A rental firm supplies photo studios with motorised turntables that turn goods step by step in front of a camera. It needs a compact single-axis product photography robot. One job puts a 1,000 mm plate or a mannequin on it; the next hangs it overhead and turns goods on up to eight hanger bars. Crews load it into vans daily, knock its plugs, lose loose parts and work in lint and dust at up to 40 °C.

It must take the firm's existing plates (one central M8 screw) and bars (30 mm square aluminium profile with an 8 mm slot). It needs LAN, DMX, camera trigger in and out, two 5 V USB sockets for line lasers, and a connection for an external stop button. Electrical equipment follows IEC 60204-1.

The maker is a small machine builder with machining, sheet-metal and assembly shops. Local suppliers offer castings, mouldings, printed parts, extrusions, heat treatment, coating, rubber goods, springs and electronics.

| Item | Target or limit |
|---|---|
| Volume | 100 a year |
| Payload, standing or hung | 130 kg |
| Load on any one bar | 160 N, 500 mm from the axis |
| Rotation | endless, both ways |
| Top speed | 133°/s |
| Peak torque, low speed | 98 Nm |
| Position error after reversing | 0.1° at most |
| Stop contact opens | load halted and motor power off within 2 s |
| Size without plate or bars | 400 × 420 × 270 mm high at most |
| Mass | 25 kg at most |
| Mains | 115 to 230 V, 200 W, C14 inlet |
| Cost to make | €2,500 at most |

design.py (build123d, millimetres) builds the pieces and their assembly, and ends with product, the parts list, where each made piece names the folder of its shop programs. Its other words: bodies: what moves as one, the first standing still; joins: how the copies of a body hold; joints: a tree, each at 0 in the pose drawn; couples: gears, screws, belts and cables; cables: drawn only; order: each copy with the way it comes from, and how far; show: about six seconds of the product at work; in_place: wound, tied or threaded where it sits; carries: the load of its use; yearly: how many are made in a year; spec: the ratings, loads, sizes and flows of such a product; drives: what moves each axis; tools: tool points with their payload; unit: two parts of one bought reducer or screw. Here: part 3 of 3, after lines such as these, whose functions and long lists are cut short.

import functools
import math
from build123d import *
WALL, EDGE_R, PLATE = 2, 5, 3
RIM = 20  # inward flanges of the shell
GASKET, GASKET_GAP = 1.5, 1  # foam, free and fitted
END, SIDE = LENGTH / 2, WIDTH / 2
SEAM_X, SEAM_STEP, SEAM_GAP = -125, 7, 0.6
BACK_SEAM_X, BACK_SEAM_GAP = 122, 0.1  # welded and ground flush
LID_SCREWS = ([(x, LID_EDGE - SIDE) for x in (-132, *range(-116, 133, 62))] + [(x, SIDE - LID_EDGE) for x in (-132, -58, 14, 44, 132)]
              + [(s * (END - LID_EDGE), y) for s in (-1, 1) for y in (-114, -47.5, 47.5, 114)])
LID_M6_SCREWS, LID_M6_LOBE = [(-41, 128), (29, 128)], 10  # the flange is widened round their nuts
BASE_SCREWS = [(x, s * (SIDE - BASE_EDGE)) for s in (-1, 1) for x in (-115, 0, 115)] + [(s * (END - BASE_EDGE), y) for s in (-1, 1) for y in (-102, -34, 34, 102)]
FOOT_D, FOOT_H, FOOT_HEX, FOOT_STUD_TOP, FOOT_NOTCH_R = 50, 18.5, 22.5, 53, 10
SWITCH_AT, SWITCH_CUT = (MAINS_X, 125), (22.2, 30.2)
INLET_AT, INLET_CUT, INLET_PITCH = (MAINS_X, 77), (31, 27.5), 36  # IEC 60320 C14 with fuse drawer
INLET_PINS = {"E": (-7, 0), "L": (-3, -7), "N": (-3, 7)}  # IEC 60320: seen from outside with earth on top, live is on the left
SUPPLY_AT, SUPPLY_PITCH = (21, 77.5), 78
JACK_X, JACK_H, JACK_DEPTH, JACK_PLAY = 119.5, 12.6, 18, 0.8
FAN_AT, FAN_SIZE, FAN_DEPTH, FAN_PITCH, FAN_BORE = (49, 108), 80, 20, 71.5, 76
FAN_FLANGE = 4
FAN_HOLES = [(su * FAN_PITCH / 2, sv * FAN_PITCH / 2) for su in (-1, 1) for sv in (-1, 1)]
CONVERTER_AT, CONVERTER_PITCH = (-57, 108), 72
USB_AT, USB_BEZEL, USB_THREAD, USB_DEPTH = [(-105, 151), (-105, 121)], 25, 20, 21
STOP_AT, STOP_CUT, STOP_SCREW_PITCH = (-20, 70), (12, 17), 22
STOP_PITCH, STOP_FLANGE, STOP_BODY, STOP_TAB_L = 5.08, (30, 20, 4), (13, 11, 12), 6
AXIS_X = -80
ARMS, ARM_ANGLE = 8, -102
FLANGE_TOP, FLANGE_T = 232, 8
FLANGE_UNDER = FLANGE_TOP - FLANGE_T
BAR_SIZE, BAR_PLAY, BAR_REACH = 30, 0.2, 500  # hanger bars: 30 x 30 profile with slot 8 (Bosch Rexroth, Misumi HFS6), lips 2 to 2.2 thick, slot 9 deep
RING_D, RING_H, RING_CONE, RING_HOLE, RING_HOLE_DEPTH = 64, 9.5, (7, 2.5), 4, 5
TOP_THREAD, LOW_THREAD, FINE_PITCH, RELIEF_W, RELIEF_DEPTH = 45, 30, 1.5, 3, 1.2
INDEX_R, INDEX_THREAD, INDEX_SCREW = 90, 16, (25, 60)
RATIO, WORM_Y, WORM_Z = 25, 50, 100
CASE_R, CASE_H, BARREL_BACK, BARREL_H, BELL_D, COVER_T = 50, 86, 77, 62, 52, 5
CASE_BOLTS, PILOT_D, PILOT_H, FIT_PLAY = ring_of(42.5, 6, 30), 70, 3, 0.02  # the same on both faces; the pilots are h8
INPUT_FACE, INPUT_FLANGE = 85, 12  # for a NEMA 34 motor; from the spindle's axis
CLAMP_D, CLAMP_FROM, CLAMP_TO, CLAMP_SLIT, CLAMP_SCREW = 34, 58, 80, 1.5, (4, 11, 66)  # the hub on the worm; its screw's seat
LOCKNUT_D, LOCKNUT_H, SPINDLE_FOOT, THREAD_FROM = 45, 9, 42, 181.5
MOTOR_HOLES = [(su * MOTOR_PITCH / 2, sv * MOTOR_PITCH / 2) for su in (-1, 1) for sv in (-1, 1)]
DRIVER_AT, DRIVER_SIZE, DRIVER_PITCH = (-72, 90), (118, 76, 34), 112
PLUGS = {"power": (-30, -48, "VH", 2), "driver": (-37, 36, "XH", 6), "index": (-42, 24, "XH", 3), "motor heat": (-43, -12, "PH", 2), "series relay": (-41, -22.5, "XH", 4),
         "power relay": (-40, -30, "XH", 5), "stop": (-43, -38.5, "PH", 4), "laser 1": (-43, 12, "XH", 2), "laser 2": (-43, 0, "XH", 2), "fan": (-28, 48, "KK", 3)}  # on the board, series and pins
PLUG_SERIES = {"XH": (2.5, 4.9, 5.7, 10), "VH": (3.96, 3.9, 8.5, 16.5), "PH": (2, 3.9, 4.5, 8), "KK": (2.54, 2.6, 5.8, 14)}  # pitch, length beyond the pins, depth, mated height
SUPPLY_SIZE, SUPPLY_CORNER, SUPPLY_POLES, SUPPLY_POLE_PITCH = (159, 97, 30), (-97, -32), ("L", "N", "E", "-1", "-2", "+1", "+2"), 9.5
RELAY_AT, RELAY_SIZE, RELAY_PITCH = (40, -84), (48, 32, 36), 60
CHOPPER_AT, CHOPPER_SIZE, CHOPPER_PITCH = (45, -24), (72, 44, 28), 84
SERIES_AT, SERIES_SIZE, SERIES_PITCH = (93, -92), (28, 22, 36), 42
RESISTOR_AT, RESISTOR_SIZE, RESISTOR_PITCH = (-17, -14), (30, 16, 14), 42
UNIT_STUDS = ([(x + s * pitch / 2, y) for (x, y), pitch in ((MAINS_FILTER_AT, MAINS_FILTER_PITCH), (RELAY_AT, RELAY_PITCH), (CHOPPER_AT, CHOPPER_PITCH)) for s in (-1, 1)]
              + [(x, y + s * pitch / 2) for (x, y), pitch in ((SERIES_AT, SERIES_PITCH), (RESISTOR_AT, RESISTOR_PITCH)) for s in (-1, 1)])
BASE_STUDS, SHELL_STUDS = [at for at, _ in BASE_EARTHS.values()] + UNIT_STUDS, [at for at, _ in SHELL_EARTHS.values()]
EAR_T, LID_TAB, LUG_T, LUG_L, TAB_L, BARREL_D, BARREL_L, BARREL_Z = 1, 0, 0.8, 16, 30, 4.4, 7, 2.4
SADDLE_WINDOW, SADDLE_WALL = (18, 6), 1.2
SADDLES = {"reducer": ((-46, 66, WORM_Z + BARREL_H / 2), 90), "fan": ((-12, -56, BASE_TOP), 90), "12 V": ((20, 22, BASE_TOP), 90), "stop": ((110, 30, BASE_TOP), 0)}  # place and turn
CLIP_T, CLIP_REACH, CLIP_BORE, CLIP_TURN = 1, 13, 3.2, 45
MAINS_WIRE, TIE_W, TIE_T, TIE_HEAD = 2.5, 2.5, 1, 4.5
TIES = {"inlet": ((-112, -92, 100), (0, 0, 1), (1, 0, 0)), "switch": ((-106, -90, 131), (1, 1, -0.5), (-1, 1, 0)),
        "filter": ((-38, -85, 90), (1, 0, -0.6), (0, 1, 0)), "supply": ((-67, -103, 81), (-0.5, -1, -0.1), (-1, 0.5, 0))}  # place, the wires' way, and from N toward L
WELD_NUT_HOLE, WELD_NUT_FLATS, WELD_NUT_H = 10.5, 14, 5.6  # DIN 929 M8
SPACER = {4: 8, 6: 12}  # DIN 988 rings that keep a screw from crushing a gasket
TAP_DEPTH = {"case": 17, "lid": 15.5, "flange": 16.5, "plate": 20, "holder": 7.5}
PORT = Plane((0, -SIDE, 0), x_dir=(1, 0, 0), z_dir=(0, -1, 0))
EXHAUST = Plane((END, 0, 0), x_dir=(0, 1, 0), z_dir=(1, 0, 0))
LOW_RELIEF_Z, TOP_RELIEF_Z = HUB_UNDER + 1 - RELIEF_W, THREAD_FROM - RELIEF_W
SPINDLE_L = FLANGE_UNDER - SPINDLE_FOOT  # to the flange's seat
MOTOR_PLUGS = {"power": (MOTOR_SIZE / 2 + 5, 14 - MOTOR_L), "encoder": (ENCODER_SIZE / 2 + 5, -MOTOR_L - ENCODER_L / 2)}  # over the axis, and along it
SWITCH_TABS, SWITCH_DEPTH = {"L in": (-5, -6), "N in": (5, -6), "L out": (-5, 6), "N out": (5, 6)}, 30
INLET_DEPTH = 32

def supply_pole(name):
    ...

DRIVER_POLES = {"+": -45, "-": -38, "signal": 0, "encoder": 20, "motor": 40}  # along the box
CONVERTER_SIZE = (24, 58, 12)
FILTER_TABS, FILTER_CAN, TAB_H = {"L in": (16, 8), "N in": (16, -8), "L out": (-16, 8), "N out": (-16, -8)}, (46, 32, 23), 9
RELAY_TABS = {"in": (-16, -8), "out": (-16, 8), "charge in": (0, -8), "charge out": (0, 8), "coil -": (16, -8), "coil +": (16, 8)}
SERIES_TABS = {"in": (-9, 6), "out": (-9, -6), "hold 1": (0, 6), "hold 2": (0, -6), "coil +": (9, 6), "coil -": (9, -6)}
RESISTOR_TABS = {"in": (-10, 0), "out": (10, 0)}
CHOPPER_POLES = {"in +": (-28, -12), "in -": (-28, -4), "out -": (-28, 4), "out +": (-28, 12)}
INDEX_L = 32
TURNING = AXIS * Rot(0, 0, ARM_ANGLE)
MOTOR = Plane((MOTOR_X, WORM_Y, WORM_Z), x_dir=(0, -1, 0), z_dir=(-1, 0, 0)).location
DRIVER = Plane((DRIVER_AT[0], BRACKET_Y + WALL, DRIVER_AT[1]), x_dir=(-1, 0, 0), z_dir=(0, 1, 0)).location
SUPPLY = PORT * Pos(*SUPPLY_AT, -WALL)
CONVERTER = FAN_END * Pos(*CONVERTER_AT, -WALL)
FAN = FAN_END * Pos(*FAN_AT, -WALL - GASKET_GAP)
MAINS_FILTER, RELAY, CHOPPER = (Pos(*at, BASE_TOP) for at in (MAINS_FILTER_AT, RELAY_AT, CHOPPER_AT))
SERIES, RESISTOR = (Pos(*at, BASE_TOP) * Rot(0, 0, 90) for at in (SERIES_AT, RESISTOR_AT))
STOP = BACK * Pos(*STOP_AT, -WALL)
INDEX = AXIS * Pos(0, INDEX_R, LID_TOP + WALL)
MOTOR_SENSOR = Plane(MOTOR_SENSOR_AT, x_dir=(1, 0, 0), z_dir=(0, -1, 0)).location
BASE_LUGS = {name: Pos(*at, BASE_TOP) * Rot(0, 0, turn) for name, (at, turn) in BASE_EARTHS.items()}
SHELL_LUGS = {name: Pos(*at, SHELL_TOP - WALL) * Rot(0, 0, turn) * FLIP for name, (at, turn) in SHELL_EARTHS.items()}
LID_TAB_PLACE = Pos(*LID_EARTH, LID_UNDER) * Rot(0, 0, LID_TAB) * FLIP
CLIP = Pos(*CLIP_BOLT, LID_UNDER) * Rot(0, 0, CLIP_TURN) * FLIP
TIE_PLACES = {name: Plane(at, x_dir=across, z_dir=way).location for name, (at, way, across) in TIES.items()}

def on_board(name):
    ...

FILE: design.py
# ---------------------------------------------------------------- Product

def each(name, count, first=1):
    return [f"{name}-{k}" for k in range(first, first + count)]


def put(copies, way=None, travel=40):
    copies = [copies] if isinstance(copies, str) else copies
    return {"put": copies, "from": list(way), "travel": travel} if way else {"put": copies}


def led(copies, *path):
    return {**put(copies), "path": [list(move) for move in path]}


def under_rim(name, places, way):
    """Clinch nuts and standoffs reach the shell's flanges from the open middle, one wall at a time."""
    inward = lambda x, y: (-math.copysign(2 * RIM, x), 0, 0) if abs(x) > END - RIM else (0, -math.copysign(2 * RIM, y), 0)
    return [led([nut for nut, p in zip(each(name, len(places)), places) if inward(*p) == side], (0, 0, 10 * way), side) for side in sorted({inward(*p) for p in places})]


def made(folder, material, finish, **more):
    return {"folder": folder, "material": material, "finish": finish, **more}


def bought(name, finish=None, material=None, grams=None, **more):
    return {k: v for k, v in {"bought": name, "finish": finish, "material": material, "grams": grams, **more}.items() if v is not None}


def thread(d, pitch, start, end, male=False):
    return {"male": male, "d": d, "pitch": pitch, "from": list(start), "to": list(end)}


def end(place, point, way):
    """Where a lead leaves a part, and which way it points."""
    at, tip = (place * Pos(*point)).position, (place * Pos(*(Vector(point) + Vector(way)))).position
    return [round(v, 2) for v in at], [round(v, 3) for v in tip - at]


def cable(d, colour, start, stop, *between):
    points = [start, *between, (stop[0], [-v for v in stop[1]])]
    return {"d": d, "finish": f"{colour} plastic", "through": [["frame", list(at), list(way)] for at, way in points]}


def through(saddle, across, way):
    """Both mouths of a saddle, so far beside its middle."""
    at, turn = SADDLES[saddle]
    middle = (Pos(*at) * Rot(0, 0, turn) * Pos(across, 0, SADDLE_WALL + SADDLE_WINDOW[1] / 2)).position
    return [([round(v, 2) for v in middle + Vector(way) * along], way) for along in (-6, 6)]


def tied(name, side):
    """Where the live (1) or the neutral (-1) wire enters a tie, and where it leaves."""
    return [end(TIE_PLACES[name], (side * MAINS_WIRE / 2, 0, along), UP) for along in (-TIE_W / 2, TIE_W / 2)]


def pin(name, number):
    """Where the wire of one pin leaves a plug on the controller."""
    pitch, *_, high = PLUG_SERIES[PLUGS[name][2]]
    return end(on_board(name), ((number - (PLUGS[name][3] + 1) / 2) * pitch, 0, high), UP)


def lug_end(place):
    return end(place, (LUG_L, 0, BARREL_Z), RIGHT)


def beside(terminal, *shift):
    """One of two wires in the same terminal."""
    return [round(v + by, 2) for v, by in zip(terminal[0], shift)], terminal[1]


UP, DOWN, RIGHT, LEFT, REAR, FRONT = (0, 0, 1), (0, 0, -1), (1, 0, 0), (-1, 0, 0), (0, 1, 0), (0, -1, 0)
inlet = {name: end(PORT * Pos(*INLET_AT), (*p, -INLET_DEPTH), DOWN) for name, p in INLET_PINS.items()}
switch = {name: end(PORT * Pos(*SWITCH_AT), (*p, -SWITCH_DEPTH), DOWN) for name, p in SWITCH_TABS.items()}
line_filter = {name: end(MAINS_FILTER, (*p, FILTER_CAN[2] + TAB_H), UP) for name, p in FILTER_TABS.items()}
supply = {name: end(SUPPLY, supply_pole(name), DOWN) for name in SUPPLY_POLES}
bond = end(SUPPLY * Pos(2.8, 0), supply_pole("-1"), DOWN)
relay = {name: end(RELAY, (*p, RELAY_SIZE[2] + TAB_H), UP) for name, p in RELAY_TABS.items()}
series = {name: end(SERIES, (*p, SERIES_SIZE[2] + TAB_H), UP) for name, p in SERIES_TABS.items()}
resistor = {name: end(RESISTOR, (*p, RESISTOR_SIZE[2] + TAB_H), UP) for name, p in RESISTOR_TABS.items()}
stop_socket = {s: end(STOP, (s * STOP_PITCH / 2, 0, -STOP_BODY[2] - STOP_TAB_L), DOWN) for s in (-1, 1)}
chopper = {name: end(CHOPPER, (*p, CHOPPER_SIZE[2] + TAB_H), UP) for name, p in CHOPPER_POLES.items()}
in_clip = [end(CLIP, (CLIP_REACH, along, CLIP_BORE / 2 + CLIP_T + 0.2), REAR) for along in (-7, 7)]
driver = {name: end(DRIVER, (-u, DRIVER_SIZE[1] / 2 + 9, 19), REAR) for name, u in DRIVER_POLES.items()}
motor = {name: end(MOTOR, (-12, *place), LEFT) for name, place in MOTOR_PLUGS.items()}
plug = {name: pin(name, (PLUGS[name][3] + 1) / 2) for name in PLUGS}
converter = {name: end(CONVERTER, (s * CONVERTER_SIZE[0] / 2, v, -6), (s, 0, 0)) for name, s, v in (("+", 1, 22), ("-", 1, 18), ("out", 1, -22))}

BLACK, SATIN, OXIDE, ZINC, PLASTIC = "#1b1a1b paint", "#202022 paint", "blackened steel", "zinc steel", "black plastic"
FOOT, SOCKET_NAME = "levelling foot 50 mm with M8 ball stud, self-locking by a nylon patch", "panel socket USB type A 5 V, M20 with nut"
MOTOR_NAME = "closed-loop stepper motor NEMA 34, 8.5 Nm, 48 V, 6 A, keyed shaft, with 1000-line encoder"
DRIVER_NAME = "closed-loop stepper driver 24-80 V 8 A with plug-in terminals, enable input set to run only on current"
# Ground two-start worm (lead angle 10 degrees) on a throated bronze wheel, set to 3 arcminutes by its maker. 75 Nm rated, 130 Nm peak, 250 Nm in a crash.
# The hollow shaft runs in preloaded taper rollers: 4 kN along it either way, 300 Nm of tilt. Sealed, with synthetic oil for life, in any position.
REDUCER = "low-backlash servo worm reducer, size 50, 25:1, 75 Nm, hollow shaft 30 in taper roller bearings, NEMA 34 input with clamp hub"
INLET = "IEC 60320 C14 inlet 250 V 10 A with fuse 5 x 20, T 1.6 A for 230 V or T 3.15 A for 115 V"
SUPPLY_NAME, FILTER_NAME = "enclosed power supply 85-264 V in, 48 V 3.3 A 150 W out, with terminal cover", "mains line filter 250 V 6 A, earthed by its case"
LAMP = "LED 3 mm amber in right-angle holder"
STOP_NAME = "pluggable terminal 2-pole 5.08 mm: panel header, and screw plug"
LID_NUTS, RIM_NUTS = len(LID_SCREWS), len(BASE_SCREWS)
on_fan_shell = lambda x, y: x < SEAM_X or (y > SIDE - RIM and x < BACK_SEAM_X)
shell_at = lambda p: "Fan shell-1" if on_fan_shell(*p) else "Port shell-1"
SHELL_SEAMS = ["Port shell-1"] * 2 + ["Fan shell-1"] * 4 + ["Port shell-1"] * 2

ON_BOARD = ["Trigger out jack-1", "Trigger in jack-1", *each("RJ45 jack", 2), *each("Wall block", 2), "Power plug-1", "Fan plug-1", "Thermistor plug-1", *each("Laser plug", 2), "Index plug-1", "Relay plug-1",
            "Power relay plug-1", "Stop lead plug-1", "Driver plug-1"]
STUDS_IN_SHELL, STUDS_IN_BASE = each("Stud", len(SHELL_STUDS), 2), each("Stud", len(BASE_STUDS), 2 + len(SHELL_STUDS))
EARTH_STACK = ("Earth lug", "Earth lock washer", "Earth nut")

product = {
    "name": "Product photography robot",
    "yearly": 100,
    "pieces": {
        "Port shell": made("port_shell", "structural steel S355", BLACK),
        "Fan shell": made("fan_shell", "structural steel S355", BLACK),
        "Port guard": made("port_guard", "structural steel S355", BLACK),
        "Inlet ledge": made("inlet_ledge", "structural steel S355", BLACK),
        "Lid": made("lid", "mild steel S235", SATIN),
        "Base": made("base", "structural steel S355", ZINC),
        "Lid gasket": made("lid_gasket", "foam", "black foam"),
        "Lid shim": made("lid_shim", "stainless steel 304", "stainless steel"),
        "Fan gasket": made("fan_gasket", "foam", "black foam"),
        "Filter mat": made("filter_mat", "felt", "#b4b1ad felt"),
        "Mesh frame": made("mesh_frame", "galvanised steel DX51D", ZINC),
        "Key holder": made("key_holder", "aluminium 6061-T6", "black anodised"),
        "Index plate": made("index_plate", "steel DC01", SATIN),
        "Index flag": made("index_flag", "stainless steel 304", "stainless steel"),
        "Driver bracket": made("driver_bracket", "galvanised steel DX51D", ZINC),
        "Board tray": made("board_tray", "galvanised steel DX51D", ZINC),
        "Controller": made("controller", "FR4", "green plastic"),
        "Foot ring": made("foot_ring", "aluminium 6061-T6", "aluminium"),
        "Seal housing": made("seal_housing", "aluminium 6061-T6", "aluminium"),
        "Spindle": made("spindle", "steel C45", OXIDE, threads=[thread(TOP_THREAD, FINE_PITCH, (0, 0, THREAD_FROM - SPINDLE_FOOT), (0, 0, SPINDLE_L), True),
                                                                thread(LOW_THREAD, FINE_PITCH, (0, 0, 0), (0, 0, LOW_RELIEF_Z - SPINDLE_FOOT), True)]),
        "Ring nut": made("ring_nut", "free-cutting steel 11SMnPb30", OXIDE, threads=[thread(TOP_THREAD, FINE_PITCH, (0, 0, 0), (0, 0, RING_H))]),
        "Lower disc": made("lower_disc", "structural steel S355", SATIN),
        # A bar with 160 N at radius 500 puts 70 Nm on its arm: 350 MPa at the screw's hole, without help from the disc. The plate yields at 1200 and breaks at 1400, four times that.
        # The notches reach 460 MPa in the crotches and 780 at the hub's holes.
        "Flange": made("flange", "wear steel 450 HB", OXIDE),
        # Quenched and tempered as sold, 30 HRC. With a bar on it the screw fills all five turns, which bear 35 kN, more than the screw; its tip stays 1 off the slot's floor.
        "Tongue": made("tongue", "alloy steel 42CrMo4", OXIDE),
        "Tongue spring": made("tongue_spring", "stainless steel 304", "stainless steel"),
        "Pad": made("pad", "rubber EPDM", "black rubber"),

        "Ball corner": bought("weld-in ball corner R5 x 2", BLACK, "mild steel S235"),
        "Handle": bought("bridge handle 117 mm, M8", PLASTIC, "PA6-GF30", 55),
        "Foot pad": bought(FOOT, PLASTIC, "PA6-GF30", 18),
        "Foot stud": bought(FOOT, ZINC, "steel", 16, threads=[thread(8, 1.25, (0, 0, FOOT_HEX + 5), (0, 0, FOOT_STUD_TOP), True)]),
        "Blanking plug": bought("blanking plug 9.5 mm, bright", "chrome", "PA6"),
        **{name: bought(f"shim ring DIN 988 {d} x {SPACER[d]} x {GASKET_GAP}", "steel", "steel") for name, d in (("Fan spacer", 4), ("Lid spacer", 6))},
        "Reducer case": bought(REDUCER, "#9aa0a6 paint", "aluminium", 2100,
                               threads=[thread(8, 1.25, (x, y, s * CASE_H / 2), (x, y, s * (CASE_H / 2 - TAP_DEPTH["case"]))) for x, y in CASE_BOLTS for s in (-1, 1)]
                               + [thread(6, 1, (INPUT_FACE, WORM_Y + u, v), (INPUT_FACE - INPUT_FLANGE, WORM_Y + u, v)) for u, v in MOTOR_HOLES]),
        "Reducer wheel": bought(REDUCER, "bronze", "steel", 1200),
        "Reducer worm": bought(REDUCER, "steel", "steel", 300, threads=[thread(5, 0.8, (-CLAMP_SLIT / 2, *CLAMP_SCREW[1:]), (-CLAMP_SCREW[1], *CLAMP_SCREW[1:]))]),
        "Spindle seal": bought("radial shaft seal DIN 3760 48 x 62 x 7, packed with grease", "black rubber", "rubber NBR", 14),
        "Key": bought("parallel key DIN 6885 A 8 x 7 x 50", "steel", "steel C45"),
        "Locknut": bought("self-locking bearing nut KMK 6, M30 x 1.5", "steel", "steel", 50, threads=[thread(LOW_THREAD, FINE_PITCH, (0, 0, 0), (0, 0, LOCKNUT_H))]),
        "Motor": bought(MOTOR_NAME, "#2a2a2c paint", "steel", 2800),
        "Motor rotor": bought(MOTOR_NAME, "steel", "steel", 1100),
        "Motor thermistor": bought("thermistor probe NTC 10k, adhesive", PLASTIC, grams=2),
        "Motor driver": bought(DRIVER_NAME, "#26282b paint", "aluminium", 280),
        "Driver terminals": bought(DRIVER_NAME, "#2f9e4f plastic", "PA6", 25),
        "Power supply": bought(SUPPLY_NAME, "aluminium", "aluminium", 460,
                               threads=[thread(3, 0.5, (s * SUPPLY_PITCH / 2, 0, 0), (s * SUPPLY_PITCH / 2, 0, -6)) for s in (-1, 1)]),
        "Supply terminals": bought(SUPPLY_NAME, PLASTIC, "PA6 V0", 20),
        "Terminal cover": bought(SUPPLY_NAME, "clear", "PC V0", 5),
        "Power relay": bought("power relay, two closing contacts 60 V DC 10 A, coil 12 V 0.5 W, flange mount with 6.3 mm tabs", PLASTIC, "PBT-GF30 V0", 90),
        "Series relay": bought("relay, two closing contacts 48 V DC 5 A, coil 12 V 0.9 W, flange mount with 4.8 mm tabs", PLASTIC, "PBT-GF30 V0", 45),
        "Precharge resistor": bought("wirewound resistor 47 ohm 25 W in an aluminium case, with 6.3 mm tabs", "aluminium", "aluminium", 16),
        "Stop socket": bought(STOP_NAME, PLASTIC, "PA6 V0", 5, threads=[thread(3, 0.5, (s * STOP_SCREW_PITCH / 2, 0, 0), (s * STOP_SCREW_PITCH / 2, 0, -STOP_FLANGE[2])) for s in (-1, 1)]),
        "Stop plug": bought(STOP_NAME, PLASTIC, "PA6 V0", 3),
        "Brake chopper": bought("regeneration clamp 24-80 V with blocking diode and 50 W resistor, set to 56 V", "black anodised", "aluminium", 150),
        "Converter": bought("potted DC-DC converter 48 V in, 12 V 1.5 A 18 W out, common minus", PLASTIC, grams=40,
                            threads=[thread(3, 0.5, (0, s * CONVERTER_PITCH / 2, 0), (0, s * CONVERTER_PITCH / 2, -4)) for s in (-1, 1)]),
        "Mains filter": bought(FILTER_NAME, "steel", "steel", 70),
        "Filter terminals": bought(FILTER_NAME, "#3a5fa8 plastic", "PA6 V0", 3),
        "Mains inlet": bought(INLET, PLASTIC, "PA6-GF30 V0", 14),
        "Inlet pin": bought(INLET, "nickel", "brass C260"),
        "Mains switch": bought("two-pole rocker switch 250 V 16 A, cut-out 22 x 30", PLASTIC, "PA6 V0", 14),
        "Key magnet": bought("neodymium pot magnet 16 x 5, countersunk for M3, 40 N", "nickel", "steel"),
        "Hex key": bought("hex key 4 mm", OXIDE, "steel"),
        "USB socket": bought(SOCKET_NAME, PLASTIC, "ABS", 7, threads=[thread(USB_THREAD, 1.5, (0, 0, 0), (0, 0, -10), True)]),
        "USB shell": bought(SOCKET_NAME, "nickel", "steel", 2),
        "USB nut": bought("panel nut M20 x 1.5", PLASTIC, "PA6", threads=[thread(USB_THREAD, 1.5, (0, 0, 0), (0, 0, 4))]),
        "Index sensor": bought("diffuse optical sensor M16 x 1, 12 V, NPN, 15 mm range", "#3a3a3c plastic", grams=18, threads=[thread(INDEX_THREAD, 1, (0, 0, 0), (0, 0, -18), True)]),
        "Index sensor nut": bought("panel nut M16 x 1", "nickel", "brass C360", threads=[thread(INDEX_THREAD, 1, (0, 0, 0), (0, 0, 5))]),
        "Fan": bought("fan 80 x 80 x 20, 12 V 2 W, flanged frame", PLASTIC, "PBT-GF30", 65),
        "Filter guard": bought("fan filter set 80 mm: finger guard", PLASTIC, "ABS"),
        "Filter cover": bought("fan filter set 80 mm: snap-on cover", PLASTIC, "ABS"),
        "Outlet mesh": bought("woven wire mesh 178 x 100", "stainless steel", "stainless steel 304", 20),
        "Cable saddle": bought("self-adhesive cable saddle 18 x 6, hinged", "white plastic", "PA6"),
        "Cable clip": bought("P-clip for a 3 mm cable, M8", "white plastic", "PA6"),
        "Mains tie": bought("cable tie 2.5 mm", PLASTIC, "PA6 V0"),
        "Earth lug": bought("ring terminal M4", "tin", "copper"),
        "Lid earth tab": bought("earth terminal M6: 6.3 mm tab with locking receptacle", "tin", "brass C260"),
        "Trigger out jack": bought("modular jack 4P4C", PLASTIC, "PBT-GF30", 2),
        "Trigger in jack": bought("modular jack 6P6C", PLASTIC, "PBT-GF30", 3),
        "RJ45 jack": bought("modular jack RJ45 8P8C", PLASTIC, "PBT-GF30", 3),
        "Lamp holder": bought(LAMP, PLASTIC, "PA6"),
        "Lamp": bought(LAMP, "#ecd08a plastic", "PC"),
        "Wall block": bought("solder-in mounting block M3, right angle", "tin", "brass C360", threads=[thread(3, 0.5, (-WALL, 0, JACK_H / 2), (-WALL - 7, 0, JACK_H / 2))]),
        "Power plug": bought("connector JST VH 2-pin, header and plug", "white plastic", "PA6"),
        "Fan plug": bought("connector Molex KK 254 3-pin, header and plug", "white plastic", "PA6"),
        "Thermistor plug": bought("connector JST PH 2-pin, header and plug", "white plastic", "PA6"),
        "Laser plug": bought("connector JST XH 2-pin, header and plug", "white plastic", "PA6"),
        "Relay plug": bought("connector JST XH 4-pin, header and plug", "white plastic", "PA6"),
        "Power relay plug": bought("connector JST XH 5-pin, header and plug", "white plastic", "PA6"),
        "Stop lead plug": bought("connector JST PH 4-pin, header and plug", "white plastic", "PA6"),
        "Index plug": bought("connector JST XH 3-pin, header and plug", "white plastic", "PA6"),
        "Driver plug": bought("connector JST XH 6-pin, header and plug", "white plastic", "PA6"),

        **{name: bought("hexagon weld nut DIN 929 M8", ZINC, "steel", threads=[thread(8, 1.25, (0, 0, -0.9), (0, 0, WELD_NUT_H))]) for name in ("Foot nut", "Handle nut")},
        **{name: bought(f"toothed lock washer DIN 6797 A M{d}", ZINC, "spring steel") for name, d in (("Earth lock washer", 4), ("Lid lock washer", 6))},
        **{name: bought(standard, OXIDE) for name, standard in {
            "Lid screw": "ISO7380 M4x8", "Lid bolt": "ISO7380 M8x16", "Blanking screw": "ISO7380 M8x12", "Index plate screw": "ISO7380 M5x8", "Handle screw": "ISO4762 M8x16",
            "Case bolt": "ISO7380 M8x35", "Housing screw": "ISO4762 M8x35", "Clamp screw": "ISO4762 M5x12", "Tray screw": "ISO7380 M4x8", "Clip bolt": "ISO7380 M8x16",
            "Clip washer": "ISO7089 M8", "Motor screw": "ISO4762 M6x25", "Flange screw": "ISO7380 M8x20", "Tongue screw": "ISO7380 M6x14", "Fan screw": "ISO10642 M4x20",
            "Mesh screw": "ISO7380 M4x8", "Inlet screw": "ISO10642 M3x8", "Wall screw": "ISO10642 M3x6", "Holder screw": "ISO10642 M3x8", "Magnet screw": "ISO10642 M3x12", "Lid earth washer": "ISO7089 M6", "Lid earth screw": "ISO7380 M6x14",
            "Rim screw": "ISO7380 M6x12", "Driver screw": "ISO7380 M4x8", "Board screw": "ISO7380 M3x6", "Stop socket screw": "ISO7380 M3x6", "Stud": "STUD M4x12"}.items()},
        **{name: bought(standard) for name, standard in {
            "Lid standoff": "STANDOFF M4x3", "Mesh nut": "CLINCH M4", "Base nut": "CLINCH M4", "Driver nut": "CLINCH M4", "Index plate nut": "CLINCH M5", "Rim nut": "CLINCH M6", "Standoff": "STANDOFF M3x8",
            "Base screw": "ISO10642 M4x8", "Blanking nut": "ISO4032 M8", "Inlet nut": "ISO4032 M3", "Stud nut": "ISO4032 M4", "Earth nut": "ISO4032 M4", "Magnet nut": "ISO4032 M3",
            "Lid earth nut": "ISO4032 M6", "Fan nut": "ISO10511 M4", "Tray washer": "ISO7089 M4", "Clip nut": "ISO4032 M8",
            "Drive dowel": "ISO2338 6x16", "Tongue dowel": "ISO2338 6x12"}.items()},
    },
    # The fan's wheel turns, the rocker tips, and the feet swivel and screw out without being tightened; all count as frame
    # Tongues, their screws, the ring nuts and the disc are set by hand between jobs and clamped while the robot runs; they count as spindle
    "bodies": {
        "frame": ["Base-1"],
        "spindle": ["Spindle-1", "Key-1", "Reducer wheel-1", "Locknut-1", *each("Ring nut", 2), "Lower disc-1", "Index flag-1", "Flange-1", *each("Drive dowel", 2), *each("Flange screw", 3),
                    *each("Tongue", ARMS), *each("Tongue screw", ARMS), *each("Tongue dowel", ARMS), *each("Tongue spring", ARMS), "Pad-1"],
        "worm": ["Reducer worm-1", "Clamp screw-1", "Motor rotor-1"],
    },
    "joins": [
        # Housing, motor and flange screws go in with thread locker and count as plain threads; tongue screws and ring nuts are only oiled
        # TIG: the back seam and the corners are ground flush; the port seam and the tabs are stitched from inside. The guards' fillet welds are not drawn
        ["Port shell-1", "Fan shell-1", "weld"],
        *[[corner, shell, "weld"] for corner, shell in zip(each("Ball corner", 8), SHELL_SEAMS)],
        *[[piece, "Port shell-1", "weld"] for piece in (*each("Port guard", 2), "Inlet ledge-1")],
        *[[nut, shell_at(p), "press"] for nut, p in zip(each("Lid standoff", LID_NUTS) + each("Base nut", RIM_NUTS), LID_SCREWS + BASE_SCREWS)],
        *[[nut, "Driver bracket-1", "press"] for nut in each("Base nut", 2, RIM_NUTS + 1) + each("Driver nut", 2)],
        *[[nut, "Fan shell-1", "press"] for nut in each("Rim nut", 2)],
        *[[nut, "Board tray-1", "press"] for nut in each("Base nut", 2, RIM_NUTS + 3) + each("Standoff", 4)],
        *[[nut, "Base-1", "weld"] for nut in each("Foot nut", 4)],
        *[[nut, shell, "weld"] for nut, shell in zip(each("Handle nut", 4), ["Port shell-1"] * 2 + ["Fan shell-1"] * 2)],
        *[[nut, "Mesh frame-1", "press"] for nut in each("Mesh nut", 4)],
        *[[stud, "Base-1", "press"] for stud in STUDS_IN_BASE], *[[stud, "Port shell-1", "press"] for stud in STUDS_IN_SHELL],
        ["Stud-1", "Index plate-1", "press"], ["Index plate nut-1", "Lid-1", "press"], ["Blanking plug-1", "Lid-1", "snap"],
        *[[mouth, socket, "press"] for mouth, socket in zip(each("USB shell", 2), each("USB socket", 2))],
        ["Mains switch-1", "Port shell-1", "snap"], ["Filter cover-1", "Filter guard-1", "snap"],
        ["Stop plug-1", "Stop socket-1", "snap"],
        ["Spindle seal-1", "Seal housing-1", "press"], ["Reducer worm-1", "Motor rotor-1", "clamp"],
        *[[dowel, "Spindle-1", "press"] for dowel in each("Drive dowel", 2)],
        *[[dowel, tongue, "press"] for dowel, tongue in zip(each("Tongue dowel", ARMS), each("Tongue", ARMS))],
        ["Hex key-1", "Key magnet-1", "magnet"], ["Lamp-1", "Lamp holder-1", "press"],
        ["Pad-1", "Flange-1", "glue"], ["Index flag-1", "Lower disc-1", "glue"], ["Motor thermistor-1", "Motor-1", "glue"],
        *[[saddle, on, "glue"] for saddle, on in zip(each("Cable saddle", len(SADDLES)), ("Reducer case-1", "Base-1", "Base-1", "Base-1"))],
        *[[part, "Controller-1", "solder"] for part in (*ON_BOARD, "Lamp holder-1")],
    ],
    "joints": [
        {"name": "spindle", "type": "hinge", "on": "frame", "moves": "spindle", "at": [AXIS_X, 0, WORM_Z], "axis": [0, 0, 1]},
        {"name": "worm", "type": "hinge", "on": "frame", "moves": "worm", "at": [AXIS_X, WORM_Y, WORM_Z], "axis": [1, 0, 0]},
    ],
    # The worm drives the wheel; the couple is written from the spindle, as that is the axis that is commanded
    "couples": [{"follows": "worm", "drive": "spindle", "ratio": RATIO, "between": ["Reducer worm-1", "Reducer wheel-1"], "unit": True}],
    # Peak: 7.6 Nm of the motor at a crawl x 25 x 0.55 for the worm as it starts is 104 Nm. Rated: 2.2 Nm x 25 x 0.73, up to half the speed and within the supply's 150 W.
    # 555 rpm gives a turn in 2.7 s. The worm doesn't lock itself: a heavy load turns the motor on when the current fails, and a jam meets 160 Nm of the motor at most.
    # Stops by load: the controller keeps inertia x speed under 76 N m s, which allows full speed up to 33 kg m2 (130 kg at the bars' ends). Rated torque stops
    # that load in 1.9 s, and 16 kg m2 (130 kg spread over the plate) in 1 s. When the stop loop opens, either load stops in 1 s, with 76 Nm at most.
    "drives": [{"joint": "spindle", "by": ["Motor-1", "Motor rotor-1"], "rated": 40, "peak": 98, "speed": 133, "brake": False}],
    "tools": [{"on": "Flange-1", "at": [AXIS_X, 0, FLANGE_TOP], "payload_kg": 130}],
    # The same load hangs from the flange when the robot is bolted overhead; the hung case stands under "spec" only
    "carries": [{"on": ["Flange-1"], "newtons": 1280}],
    # Mains 115-230 V, 200 W: inlet with fuse > two-pole switch > line filter > supply. Live and neutral end in insulated, locking receptacles or under the supply's cover,
    # and are tied together near each end. Earth, each lug alone on its stud: inlet > base; base > supply; base > shell; shell > lid tab; shell > the 48 V minus.
    # 48 V 3.3 A, from the supply: the converter (0.4 A), and through power relay, series relay and brake chopper the motor driver (2.7 A; 6 A a phase to the motor).
    # The chopper burns what the motor returns: 88 J at most, from 130 kg at the bars' ends at full speed.
    # 12 V 1.5 A, from the converter: the controller, and through it the fan (0.17 A, switched by Q4), the relays' coils (0.12 A), the stop loop (6 mA) and the index sensor (input PA5).
    # 5 V 2 A and 3.3 V 0.8 A, on the controller: its chips, the driver's inputs and the two laser sockets (0.25 A each, switched by Q5).
    # Motor and encoder: the driver, by a four-core and an eight-core cable. The driver takes step, direction and enable, and returns its alarm, by a six-core cable.
    # Motor thermistor: input PA1. There is no brake, and no stop button on the box.
    # Arming: the power relay closes first (Q7), and its second contact charges the driver through the 47 ohm resistor, with 1 A at most.
    # Past 44 V the series relay closes (Q6), and holds itself by its second contact.
    # Stop: an opening contact outside, wired to the plug on the back wall, which comes open; the trigger jacks carry triggers only. When that loop opens, the controller
    # (input PA2) ramps down within 1 s. After 1.5 s +-4% the timer U8 drops both relays, whatever the program does, and the series relay stays off until it is armed again.
    # Read-back: the voltage between the two main contacts (input PF1) and behind them (input PA4). The controller arms only if both are gone and the second then rises slowly,
    # which shows a weld of either contact; it reports a fault if they outlast the timer.
    "cables": [
        cable(MAINS_WIRE, "brown", inlet["L"], switch["L in"], ((-115, -92, 85), (0, 0.2, 1)), *tied("inlet", -1)),
        cable(MAINS_WIRE, "blue", inlet["N"], switch["N in"], *tied("inlet", 1)),
        cable(MAINS_WIRE, "brown", switch["L out"], line_filter["L in"], *tied("switch", 1), *tied("filter", 1)),
        cable(MAINS_WIRE, "blue", switch["N out"], line_filter["N in"], *tied("switch", -1), *tied("filter", -1)),
        cable(MAINS_WIRE, "brown", line_filter["L out"], supply["L"], *tied("supply", 1)),
        cable(MAINS_WIRE, "blue", line_filter["N out"], supply["N"], *tied("supply", -1)),
        cable(2.5, "#8db600", inlet["E"], lug_end(BASE_LUGS["inlet"]), ((-119, -80, 77), REAR), ((-118, -63, 59.5), DOWN)),
        cable(2.5, "#8db600", lug_end(BASE_LUGS["supply"]), supply["E"], ((-74, -96, 70), (-0.2, 0, 1))),
        cable(2.5, "#8db600", lug_end(BASE_LUGS["shell"]), lug_end(SHELL_LUGS["base"]), ((-132, -112, 58), UP), ((-133, -100, 104), UP), ((-126, -100, 149), UP)),
        cable(2.5, "#8db600", bond, lug_end(SHELL_LUGS["48 V"]), ((-58, -92, 120), UP), ((-72, -88, 155), (-1, 0, 0.6))),
        cable(2.5, "#8db600", lug_end(SHELL_LUGS["lid"]), end(LID_TAB_PLACE, (TAB_L, 0, BARREL_Z), RIGHT), ((0, -108, 165), RIGHT), ((70, -108, 162), RIGHT), ((100, -80, 164), REAR), ((70, -52, 168), LEFT)),
        cable(2.5, "red", supply["+2"], beside(relay["in"], -1.5, 0, 0), ((-48, -102, 132), RIGHT), ((5, -96, 122), (1, 0, -0.6))),
        cable(2.5, "red", relay["out"], beside(series["in"], 0, -1.2, 0), ((56, -84, 112), (1, -0.4, 0))),
        cable(2.5, "red", beside(series["out"], 0, -1.2, 0), beside(chopper["in +"], 2, 0, 0), ((92, -92, 124), (-0.6, 0.8, 0)), ((40, -50, 112), (-1, 0.6, -0.3))),
        cable(1.6, "red", beside(relay["in"], 1.5, 0, 0), relay["charge in"], ((33, -92, 93), RIGHT)),
        cable(1.6, "red", relay["charge out"], resistor["in"], ((12, -56, 100), (-1, 0.8, 0))),
        cable(1.6, "red", resistor["out"], beside(chopper["in +"], -2, 0, 0), ((-4, -18, 90), (1, -1, 0.1))),
        cable(2.5, "black", supply["-2"], chopper["in -"], ((-48, -101, 115), RIGHT), ((-10, -72, 118), (0.6, 1, 0)), ((12, -40, 106), (0.4, 1, -0.7))),
        cable(2.5, "red", chopper["out +"], driver["+"], ((-2, -6, 110), (-0.7, 0.2, 1)), ((-17, 10, 131), (-0.3, 1, 0.5)), ((-19, 35, 134), REAR), *through("reducer", -6, LEFT), ((-100, 64, 137), (-1, 0.4, 0.1)), ((-117, 100, 155), REAR)),
        cable(2.5, "black", chopper["out -"], driver["-"], ((2, -10, 112), (-0.7, 0.2, 1)), ((-14, 6, 133), (-0.3, 1, 0.5)), ((-16, 36, 135), REAR), *through("reducer", -2.5, LEFT), ((-97, 67, 137), (-1, 0.4, 0.1)), ((-110, 100, 155), REAR)),
        cable(2, "red", supply["+1"], converter["+"], ((-82, -98, 136), (-1, 0.3, 1)), ((-100, -84, 152), (-1, 0.8, 0.3)), ((-128, -55, 158), (-1, 1, 0)), ((-144, -5, 159), REAR)),
        cable(2, "black", supply["-1"], converter["-"], ((-76, -97, 118), (-0.3, 0, 1)), ((-85, -94, 136), (-1, 0.3, 1)), ((-103, -85, 149), (-1, 0.8, 0.3)), ((-131, -57, 156), (-1, 1, 0)), ((-147, -5, 156), REAR)),
        cable(3.5, "grey", converter["out"], plug["power"], ((-150, 22, 68), DOWN), ((-148, 42, 48), REAR), ((-125, 62, 46), RIGHT), ((-50, 62, 45), RIGHT), *through("12 V", 0, RIGHT), ((100, -8, 48), FRONT), ((92, -46, 56), FRONT)),
        cable(1.6, "orange", pin("series relay", 1), series["coil +"], ((98, -50, 96), (-0.4, -0.4, 1))),
        cable(1.6, "violet", pin("series relay", 2), series["coil -"], ((104, -54, 96), (-0.2, -0.4, 1))),
        cable(1.6, "violet", pin("series relay", 3), series["hold 2"], ((106, -60, 100), (0, -0.5, 1))),
        cable(1.6, "black", pin("series relay", 4), series["hold 1"], ((100, -62, 102), (-0.2, -0.5, 1))),
        cable(1.6, "orange", pin("power relay", 1), relay["coil +"], ((74, -56, 98), (-1, -1, 0))),
        cable(1.6, "black", pin("power relay", 2), relay["coil -"], ((76, -68, 94), (-1, -1, 0.3))),
        cable(1.6, "white", pin("power relay", 4), beside(series["in"], 0, 1.2, 0), ((84, -70, 100), (-0.2, -1, 0.4))),
        cable(1.6, "grey", pin("power relay", 5), beside(series["out"], 0, 1.2, 0), ((106, -72, 100), (0, -1, 0.5))),
        *[cable(1.6, "yellow", pin("stop", number), stop_socket[-s], ((104 + 3 * s, -30, 64), (0, 1, -0.3)), *through("stop", 2 * s, REAR), ((88, 100 + 2 * s, 48), LEFT), ((38, 100 + 2 * s, 62), (-1, 0, 0.4)))
          for number, s in ((1, 1), (4, -1))],
        cable(6, "black", motor["power"], driver["motor"], ((72, 112, 154), LEFT), ((-8, 123, 159), LEFT)),
        cable(4.5, "grey", motor["encoder"], driver["encoder"], ((98, 108, 134), LEFT), ((30, 110, 142), (-1, 0, 0.2)), ((-30, 112, 155), LEFT)),
        cable(4, "grey", plug["driver"], driver["signal"], ((45, -38, 142), (-1, 0.4, 0)), ((-12, 8, 146), (-0.2, 1, 0)), ((-14, 48, 138), REAR), *through("reducer", 4, LEFT), ((-80, 72, 135), LEFT), ((-99, 94, 145), (0, 1, 0.6)), ((-88, 116, 156), (1, 0.5, 0))),
        cable(3, "black", end(INDEX, (0, 0, -INDEX_L), DOWN), plug["index"], ((-66, 90, 137), RIGHT), ((-35, 82, 158), (1, -0.4, 0.5)), *in_clip, ((62, -4, 160), (1, -0.3, -0.8)), ((84, -2, 132), DOWN), ((64, -14, 114), LEFT), ((46, -28, 122), FRONT), ((68, -44, 128), RIGHT)),
        cable(2, "white", plug["motor heat"], end(MOTOR_SENSOR, (0, 0, 4), UP), ((90, -35, 95), (-1, 1, 0.1))),
        *[cable(1.6, colour, pin("fan", number), end(FAN, (s - 10, -FAN_SIZE / 2, FAN_FLANGE / 2 - FAN_DEPTH), FRONT),
                ((90, -68 - s, 128), DOWN), ((86, -64 - s, 62), DOWN), ((62, -56 - s, 44), LEFT), *through("fan", -s, LEFT), ((-85, -60 - s, 43), LEFT), ((-124, -48 - s, 44), (-1, 0.7, 0.1)))
          for colour, number, s in (("black", 1, -1), ("red", 2, 1))],
        *[cable(2.5, "black", plug[name], end(EXHAUST * Pos(*at), (8, 0, 5 - USB_DEPTH), RIGHT), ((106, -37, z), REAR), ((116, -27, z), RIGHT), ((132, -27, z), RIGHT), ((144, -40, z), FRONT))
          for name, at, z in (("laser 1", USB_AT[0], 116), ("laser 2", USB_AT[1], 104))],
    ],
    "order": [
        {"group": "shell", "steps": [
            put("Fan shell-1"), put("Port shell-1", (1, -1, 0), 330),
            *[put(corner, (sx, sy, sz), 20) for corner, (sx, sy, sz) in zip(each("Ball corner", 8), [(sx, sy, sz) for sx, sy in ((1, 1), (-1, 1), (-1, -1), (1, -1)) for sz in (1, -1)])],
            put([*each("Port guard", 2), "Inlet ledge-1"], FRONT),
            *under_rim("Lid standoff", LID_SCREWS, -1), *under_rim("Base nut", BASE_SCREWS, 1), put(each("Handle nut", 2), REAR), put(each("Handle nut", 2, 3), FRONT),
            *under_rim("Rim nut", LID_M6_SCREWS, -1), put(STUDS_IN_SHELL, UP),
            {"group": "mesh frame", "steps": [put("Mesh frame-1"), put(each("Mesh nut", 4), LEFT)]}, put("Outlet mesh-1", LEFT), put("@mesh frame", LEFT), put(each("Mesh screw", 4), RIGHT),
            put(each("USB socket", 2) + each("USB shell", 2), RIGHT), put(each("USB nut", 2), LEFT),
            put("Stop socket-1", FRONT), put(each("Stop socket screw", 2), REAR), put("Stop plug-1", REAR),
            led("Key holder-1", (0, 40, 0), (30, 0, 0)), put(each("Holder screw", 2), FRONT), put("Key magnet-1", FRONT), put("Magnet screw-1", FRONT), led("Magnet nut-1", (0, 30, 0), (30, 0, 0)),
            put(["Mains inlet-1", *each("Inlet pin", 3)], FRONT), put(each("Inlet screw", 2), FRONT), put(each("Inlet nut", 2), REAR), put("Mains switch-1", FRONT),
            {"group": "fan", "steps": [put("Fan-1"), *[put(nut, (0, -u / FAN_PITCH, v / FAN_PITCH), 15) for nut, (u, v) in zip(each("Fan nut", 4), FAN_HOLES)]]},
            put("Fan gasket-1", RIGHT), put(each("Fan spacer", 4), RIGHT), put("@fan", RIGHT), put("Filter guard-1", LEFT), put(each("Fan screw", 4), LEFT), put("Filter mat-1", LEFT), put("Filter cover-1", LEFT),
            put("Converter-1", RIGHT), put(each("Wall screw", 2, 3), LEFT), put(["Power supply-1", "Supply terminals-1", "Terminal cover-1"], REAR), put(each("Wall screw", 2), FRONT),
            put("Handle-1", FRONT), put(each("Handle screw", 2), FRONT, 60), put("Handle-2", REAR), put(each("Handle screw", 2, 3), REAR, 60)]},
        {"group": "spindle", "steps": [
            put("Spindle-1"), put("Key-1", (math.cos(math.radians(ARM_ANGLE)), math.sin(math.radians(ARM_ANGLE)), 0), 20), put(each("Drive dowel", 2), UP)]},
        {"group": "drive", "steps": [
            put(["Reducer case-1", "Reducer wheel-1", "Reducer worm-1"]), put("@spindle", UP, 115), put("Locknut-1", DOWN, 20),
            put("Seal housing-1", UP, 95), put(each("Housing screw", 6), UP, 50), put("Spindle seal-1", UP, 70),
            put(["Motor-1", "Motor rotor-1"], RIGHT), put(each("Motor screw", 4), RIGHT, 135), put("Clamp screw-1", UP), put("Motor thermistor-1", FRONT), put("Cable saddle-1", UP)]},
        {"group": "driver", "steps": [
            put("Driver bracket-1"), put(each("Base nut", 2, RIM_NUTS + 1), UP, 10), put(each("Driver nut", 2), FRONT),
            put(["Motor driver-1", "Driver terminals-1"], REAR), put(each("Driver screw", 2), REAR)]},
        {"group": "board", "steps": [put("Controller-1"), put(ON_BOARD, LEFT), put(["Lamp holder-1", "Lamp-1"], LEFT)]},
        {"group": "controller", "steps": [
            put("Board tray-1"), put(each("Base nut", 2, RIM_NUTS + 3), UP, 10), put(each("Standoff", 4), RIGHT), put("@board", LEFT), put(each("Board screw", 4), LEFT)]},
        {"group": "lid", "steps": [
            put("Lid-1"), put("Index plate nut-1", DOWN), put("Blanking plug-1", UP), put("Blanking screw-1", UP), put("Blanking nut-1", DOWN),
            put("Clip washer-1", UP), put("Clip bolt-1", UP), put("Cable clip-1", DOWN), put("Clip nut-1", DOWN),
            put("Lid earth washer-1", UP), put("Lid earth screw-1", UP), put("Lid earth tab-1", DOWN), put("Lid lock washer-1", DOWN), put("Lid earth nut-1", DOWN),
            {"group": "index", "steps": [put("Index plate-1"), put("Stud-1", UP), put("Index sensor-1", UP), put("Index sensor nut-1", DOWN)]},
            put("@index", UP), put("Index plate screw-1", UP), put("Stud nut-1", DOWN)]},
        {"group": "disc", "steps": [put("Lower disc-1"), put("Index flag-1", DOWN)]},
        *[{"group": f"tongue {k}", "steps": [put(f"Tongue-{k}"), put(f"Tongue dowel-{k}", UP)]} for k in range(1, ARMS + 1)],
        {"group": "flange", "steps": [put("Flange-1"), put(each("Tongue spring", ARMS), DOWN), *[put(f"@tongue {k}", DOWN) for k in range(1, ARMS + 1)], put(each("Tongue screw", ARMS), UP)]},

        # Cables are laid and plugged in, earth first, before the lid goes on; they have no step here
        put("Base-1"), put(each("Foot nut", 4), UP), put(STUDS_IN_BASE, DOWN),
        put(["Mains filter-1", *each("Filter terminals", 2)], UP), put(["Power relay-1", "Series relay-1", "Precharge resistor-1", "Brake chopper-1"], UP),
        put(each("Stud nut", len(UNIT_STUDS), 2), UP), *[put(each(part, len(BASE_LUGS)), UP) for part in EARTH_STACK], put(each("Cable saddle", len(SADDLES) - 1, 2), UP),
        put("@shell", UP, 160), put(each("Base screw", RIM_NUTS), DOWN, 20), put(each("Foot pad", 4) + each("Foot stud", 4), DOWN),
        *[led(each(part, len(SHELL_LUGS), len(BASE_LUGS) + 1), (0, 0, -15), (0, 35, 0), (0, 0, 40)) for part in EARTH_STACK],
        {**put(each("Mains tie", len(TIES))), "in_place": "tied"},
        # The drive goes in and comes out whole, through the open top. Its bolts are tightened last, once the lid has centred it.
        put("Foot ring-1", UP, 150), put("@drive", UP, 150), put(each("Case bolt", 6), DOWN),
        led("@driver", (0, -20.5, 0), (0, 0, 150)), put(each("Base screw", 2, RIM_NUTS + 1), DOWN, 20),
        led("@controller", (0, 25, 0), (0, 0, 150)), put(each("Board screw", 2, 5), FRONT), put(each("Tray washer", 2), DOWN, 20), put(each("Tray screw", 2), DOWN, 20),
        # The lid's two leads have slack for 150 mm of lift; then the earth lead is pulled off its tab, and the index lead out of the controller.
        put("Lid gasket-1", UP, 60), put([*each("Lid spacer", 2), "Lid shim-1"], UP, 60), put("@lid", UP, 90), put(each("Lid bolt", 6), UP),
        put(each("Lid screw", LID_NUTS) + each("Rim screw", 2), UP),
        put("Ring nut-1", UP, 50), put("@disc", UP), put("Ring nut-2", UP),
        put("@flange", UP), put(each("Flange screw", 3), UP), put("Pad-1", UP), put("Hex key-1", FRONT, 75),
    ],
    "show": [*[{"move": {"spindle": 45 * k}, "seconds": 0.7} for k in range(1, 5)], {"move": {"spindle": -180}, "seconds": 2.8, "steady": True}],
    "spec": {
        "grams": 22000,
        "size": [None, None, 230], "volts": 230, "watts": 200,
        "loads": [*[{"on": "Flange-1", "newtons": 1280, "way": list(way), "at": [AXIS_X, 0, FLANGE_TOP]} for way in (DOWN, UP)], {"joint": "spindle", "newton_metres": 98},  # standing, hung, driven
                  *[{"on": "Flange-1", "newtons": 1280 / ARMS, "way": list(way), "at": end(TURNING, (BAR_REACH, 0, FLANGE_UNDER), way)[0]} for way in (DOWN, UP)]],  # one bar's share at its end
    },
}
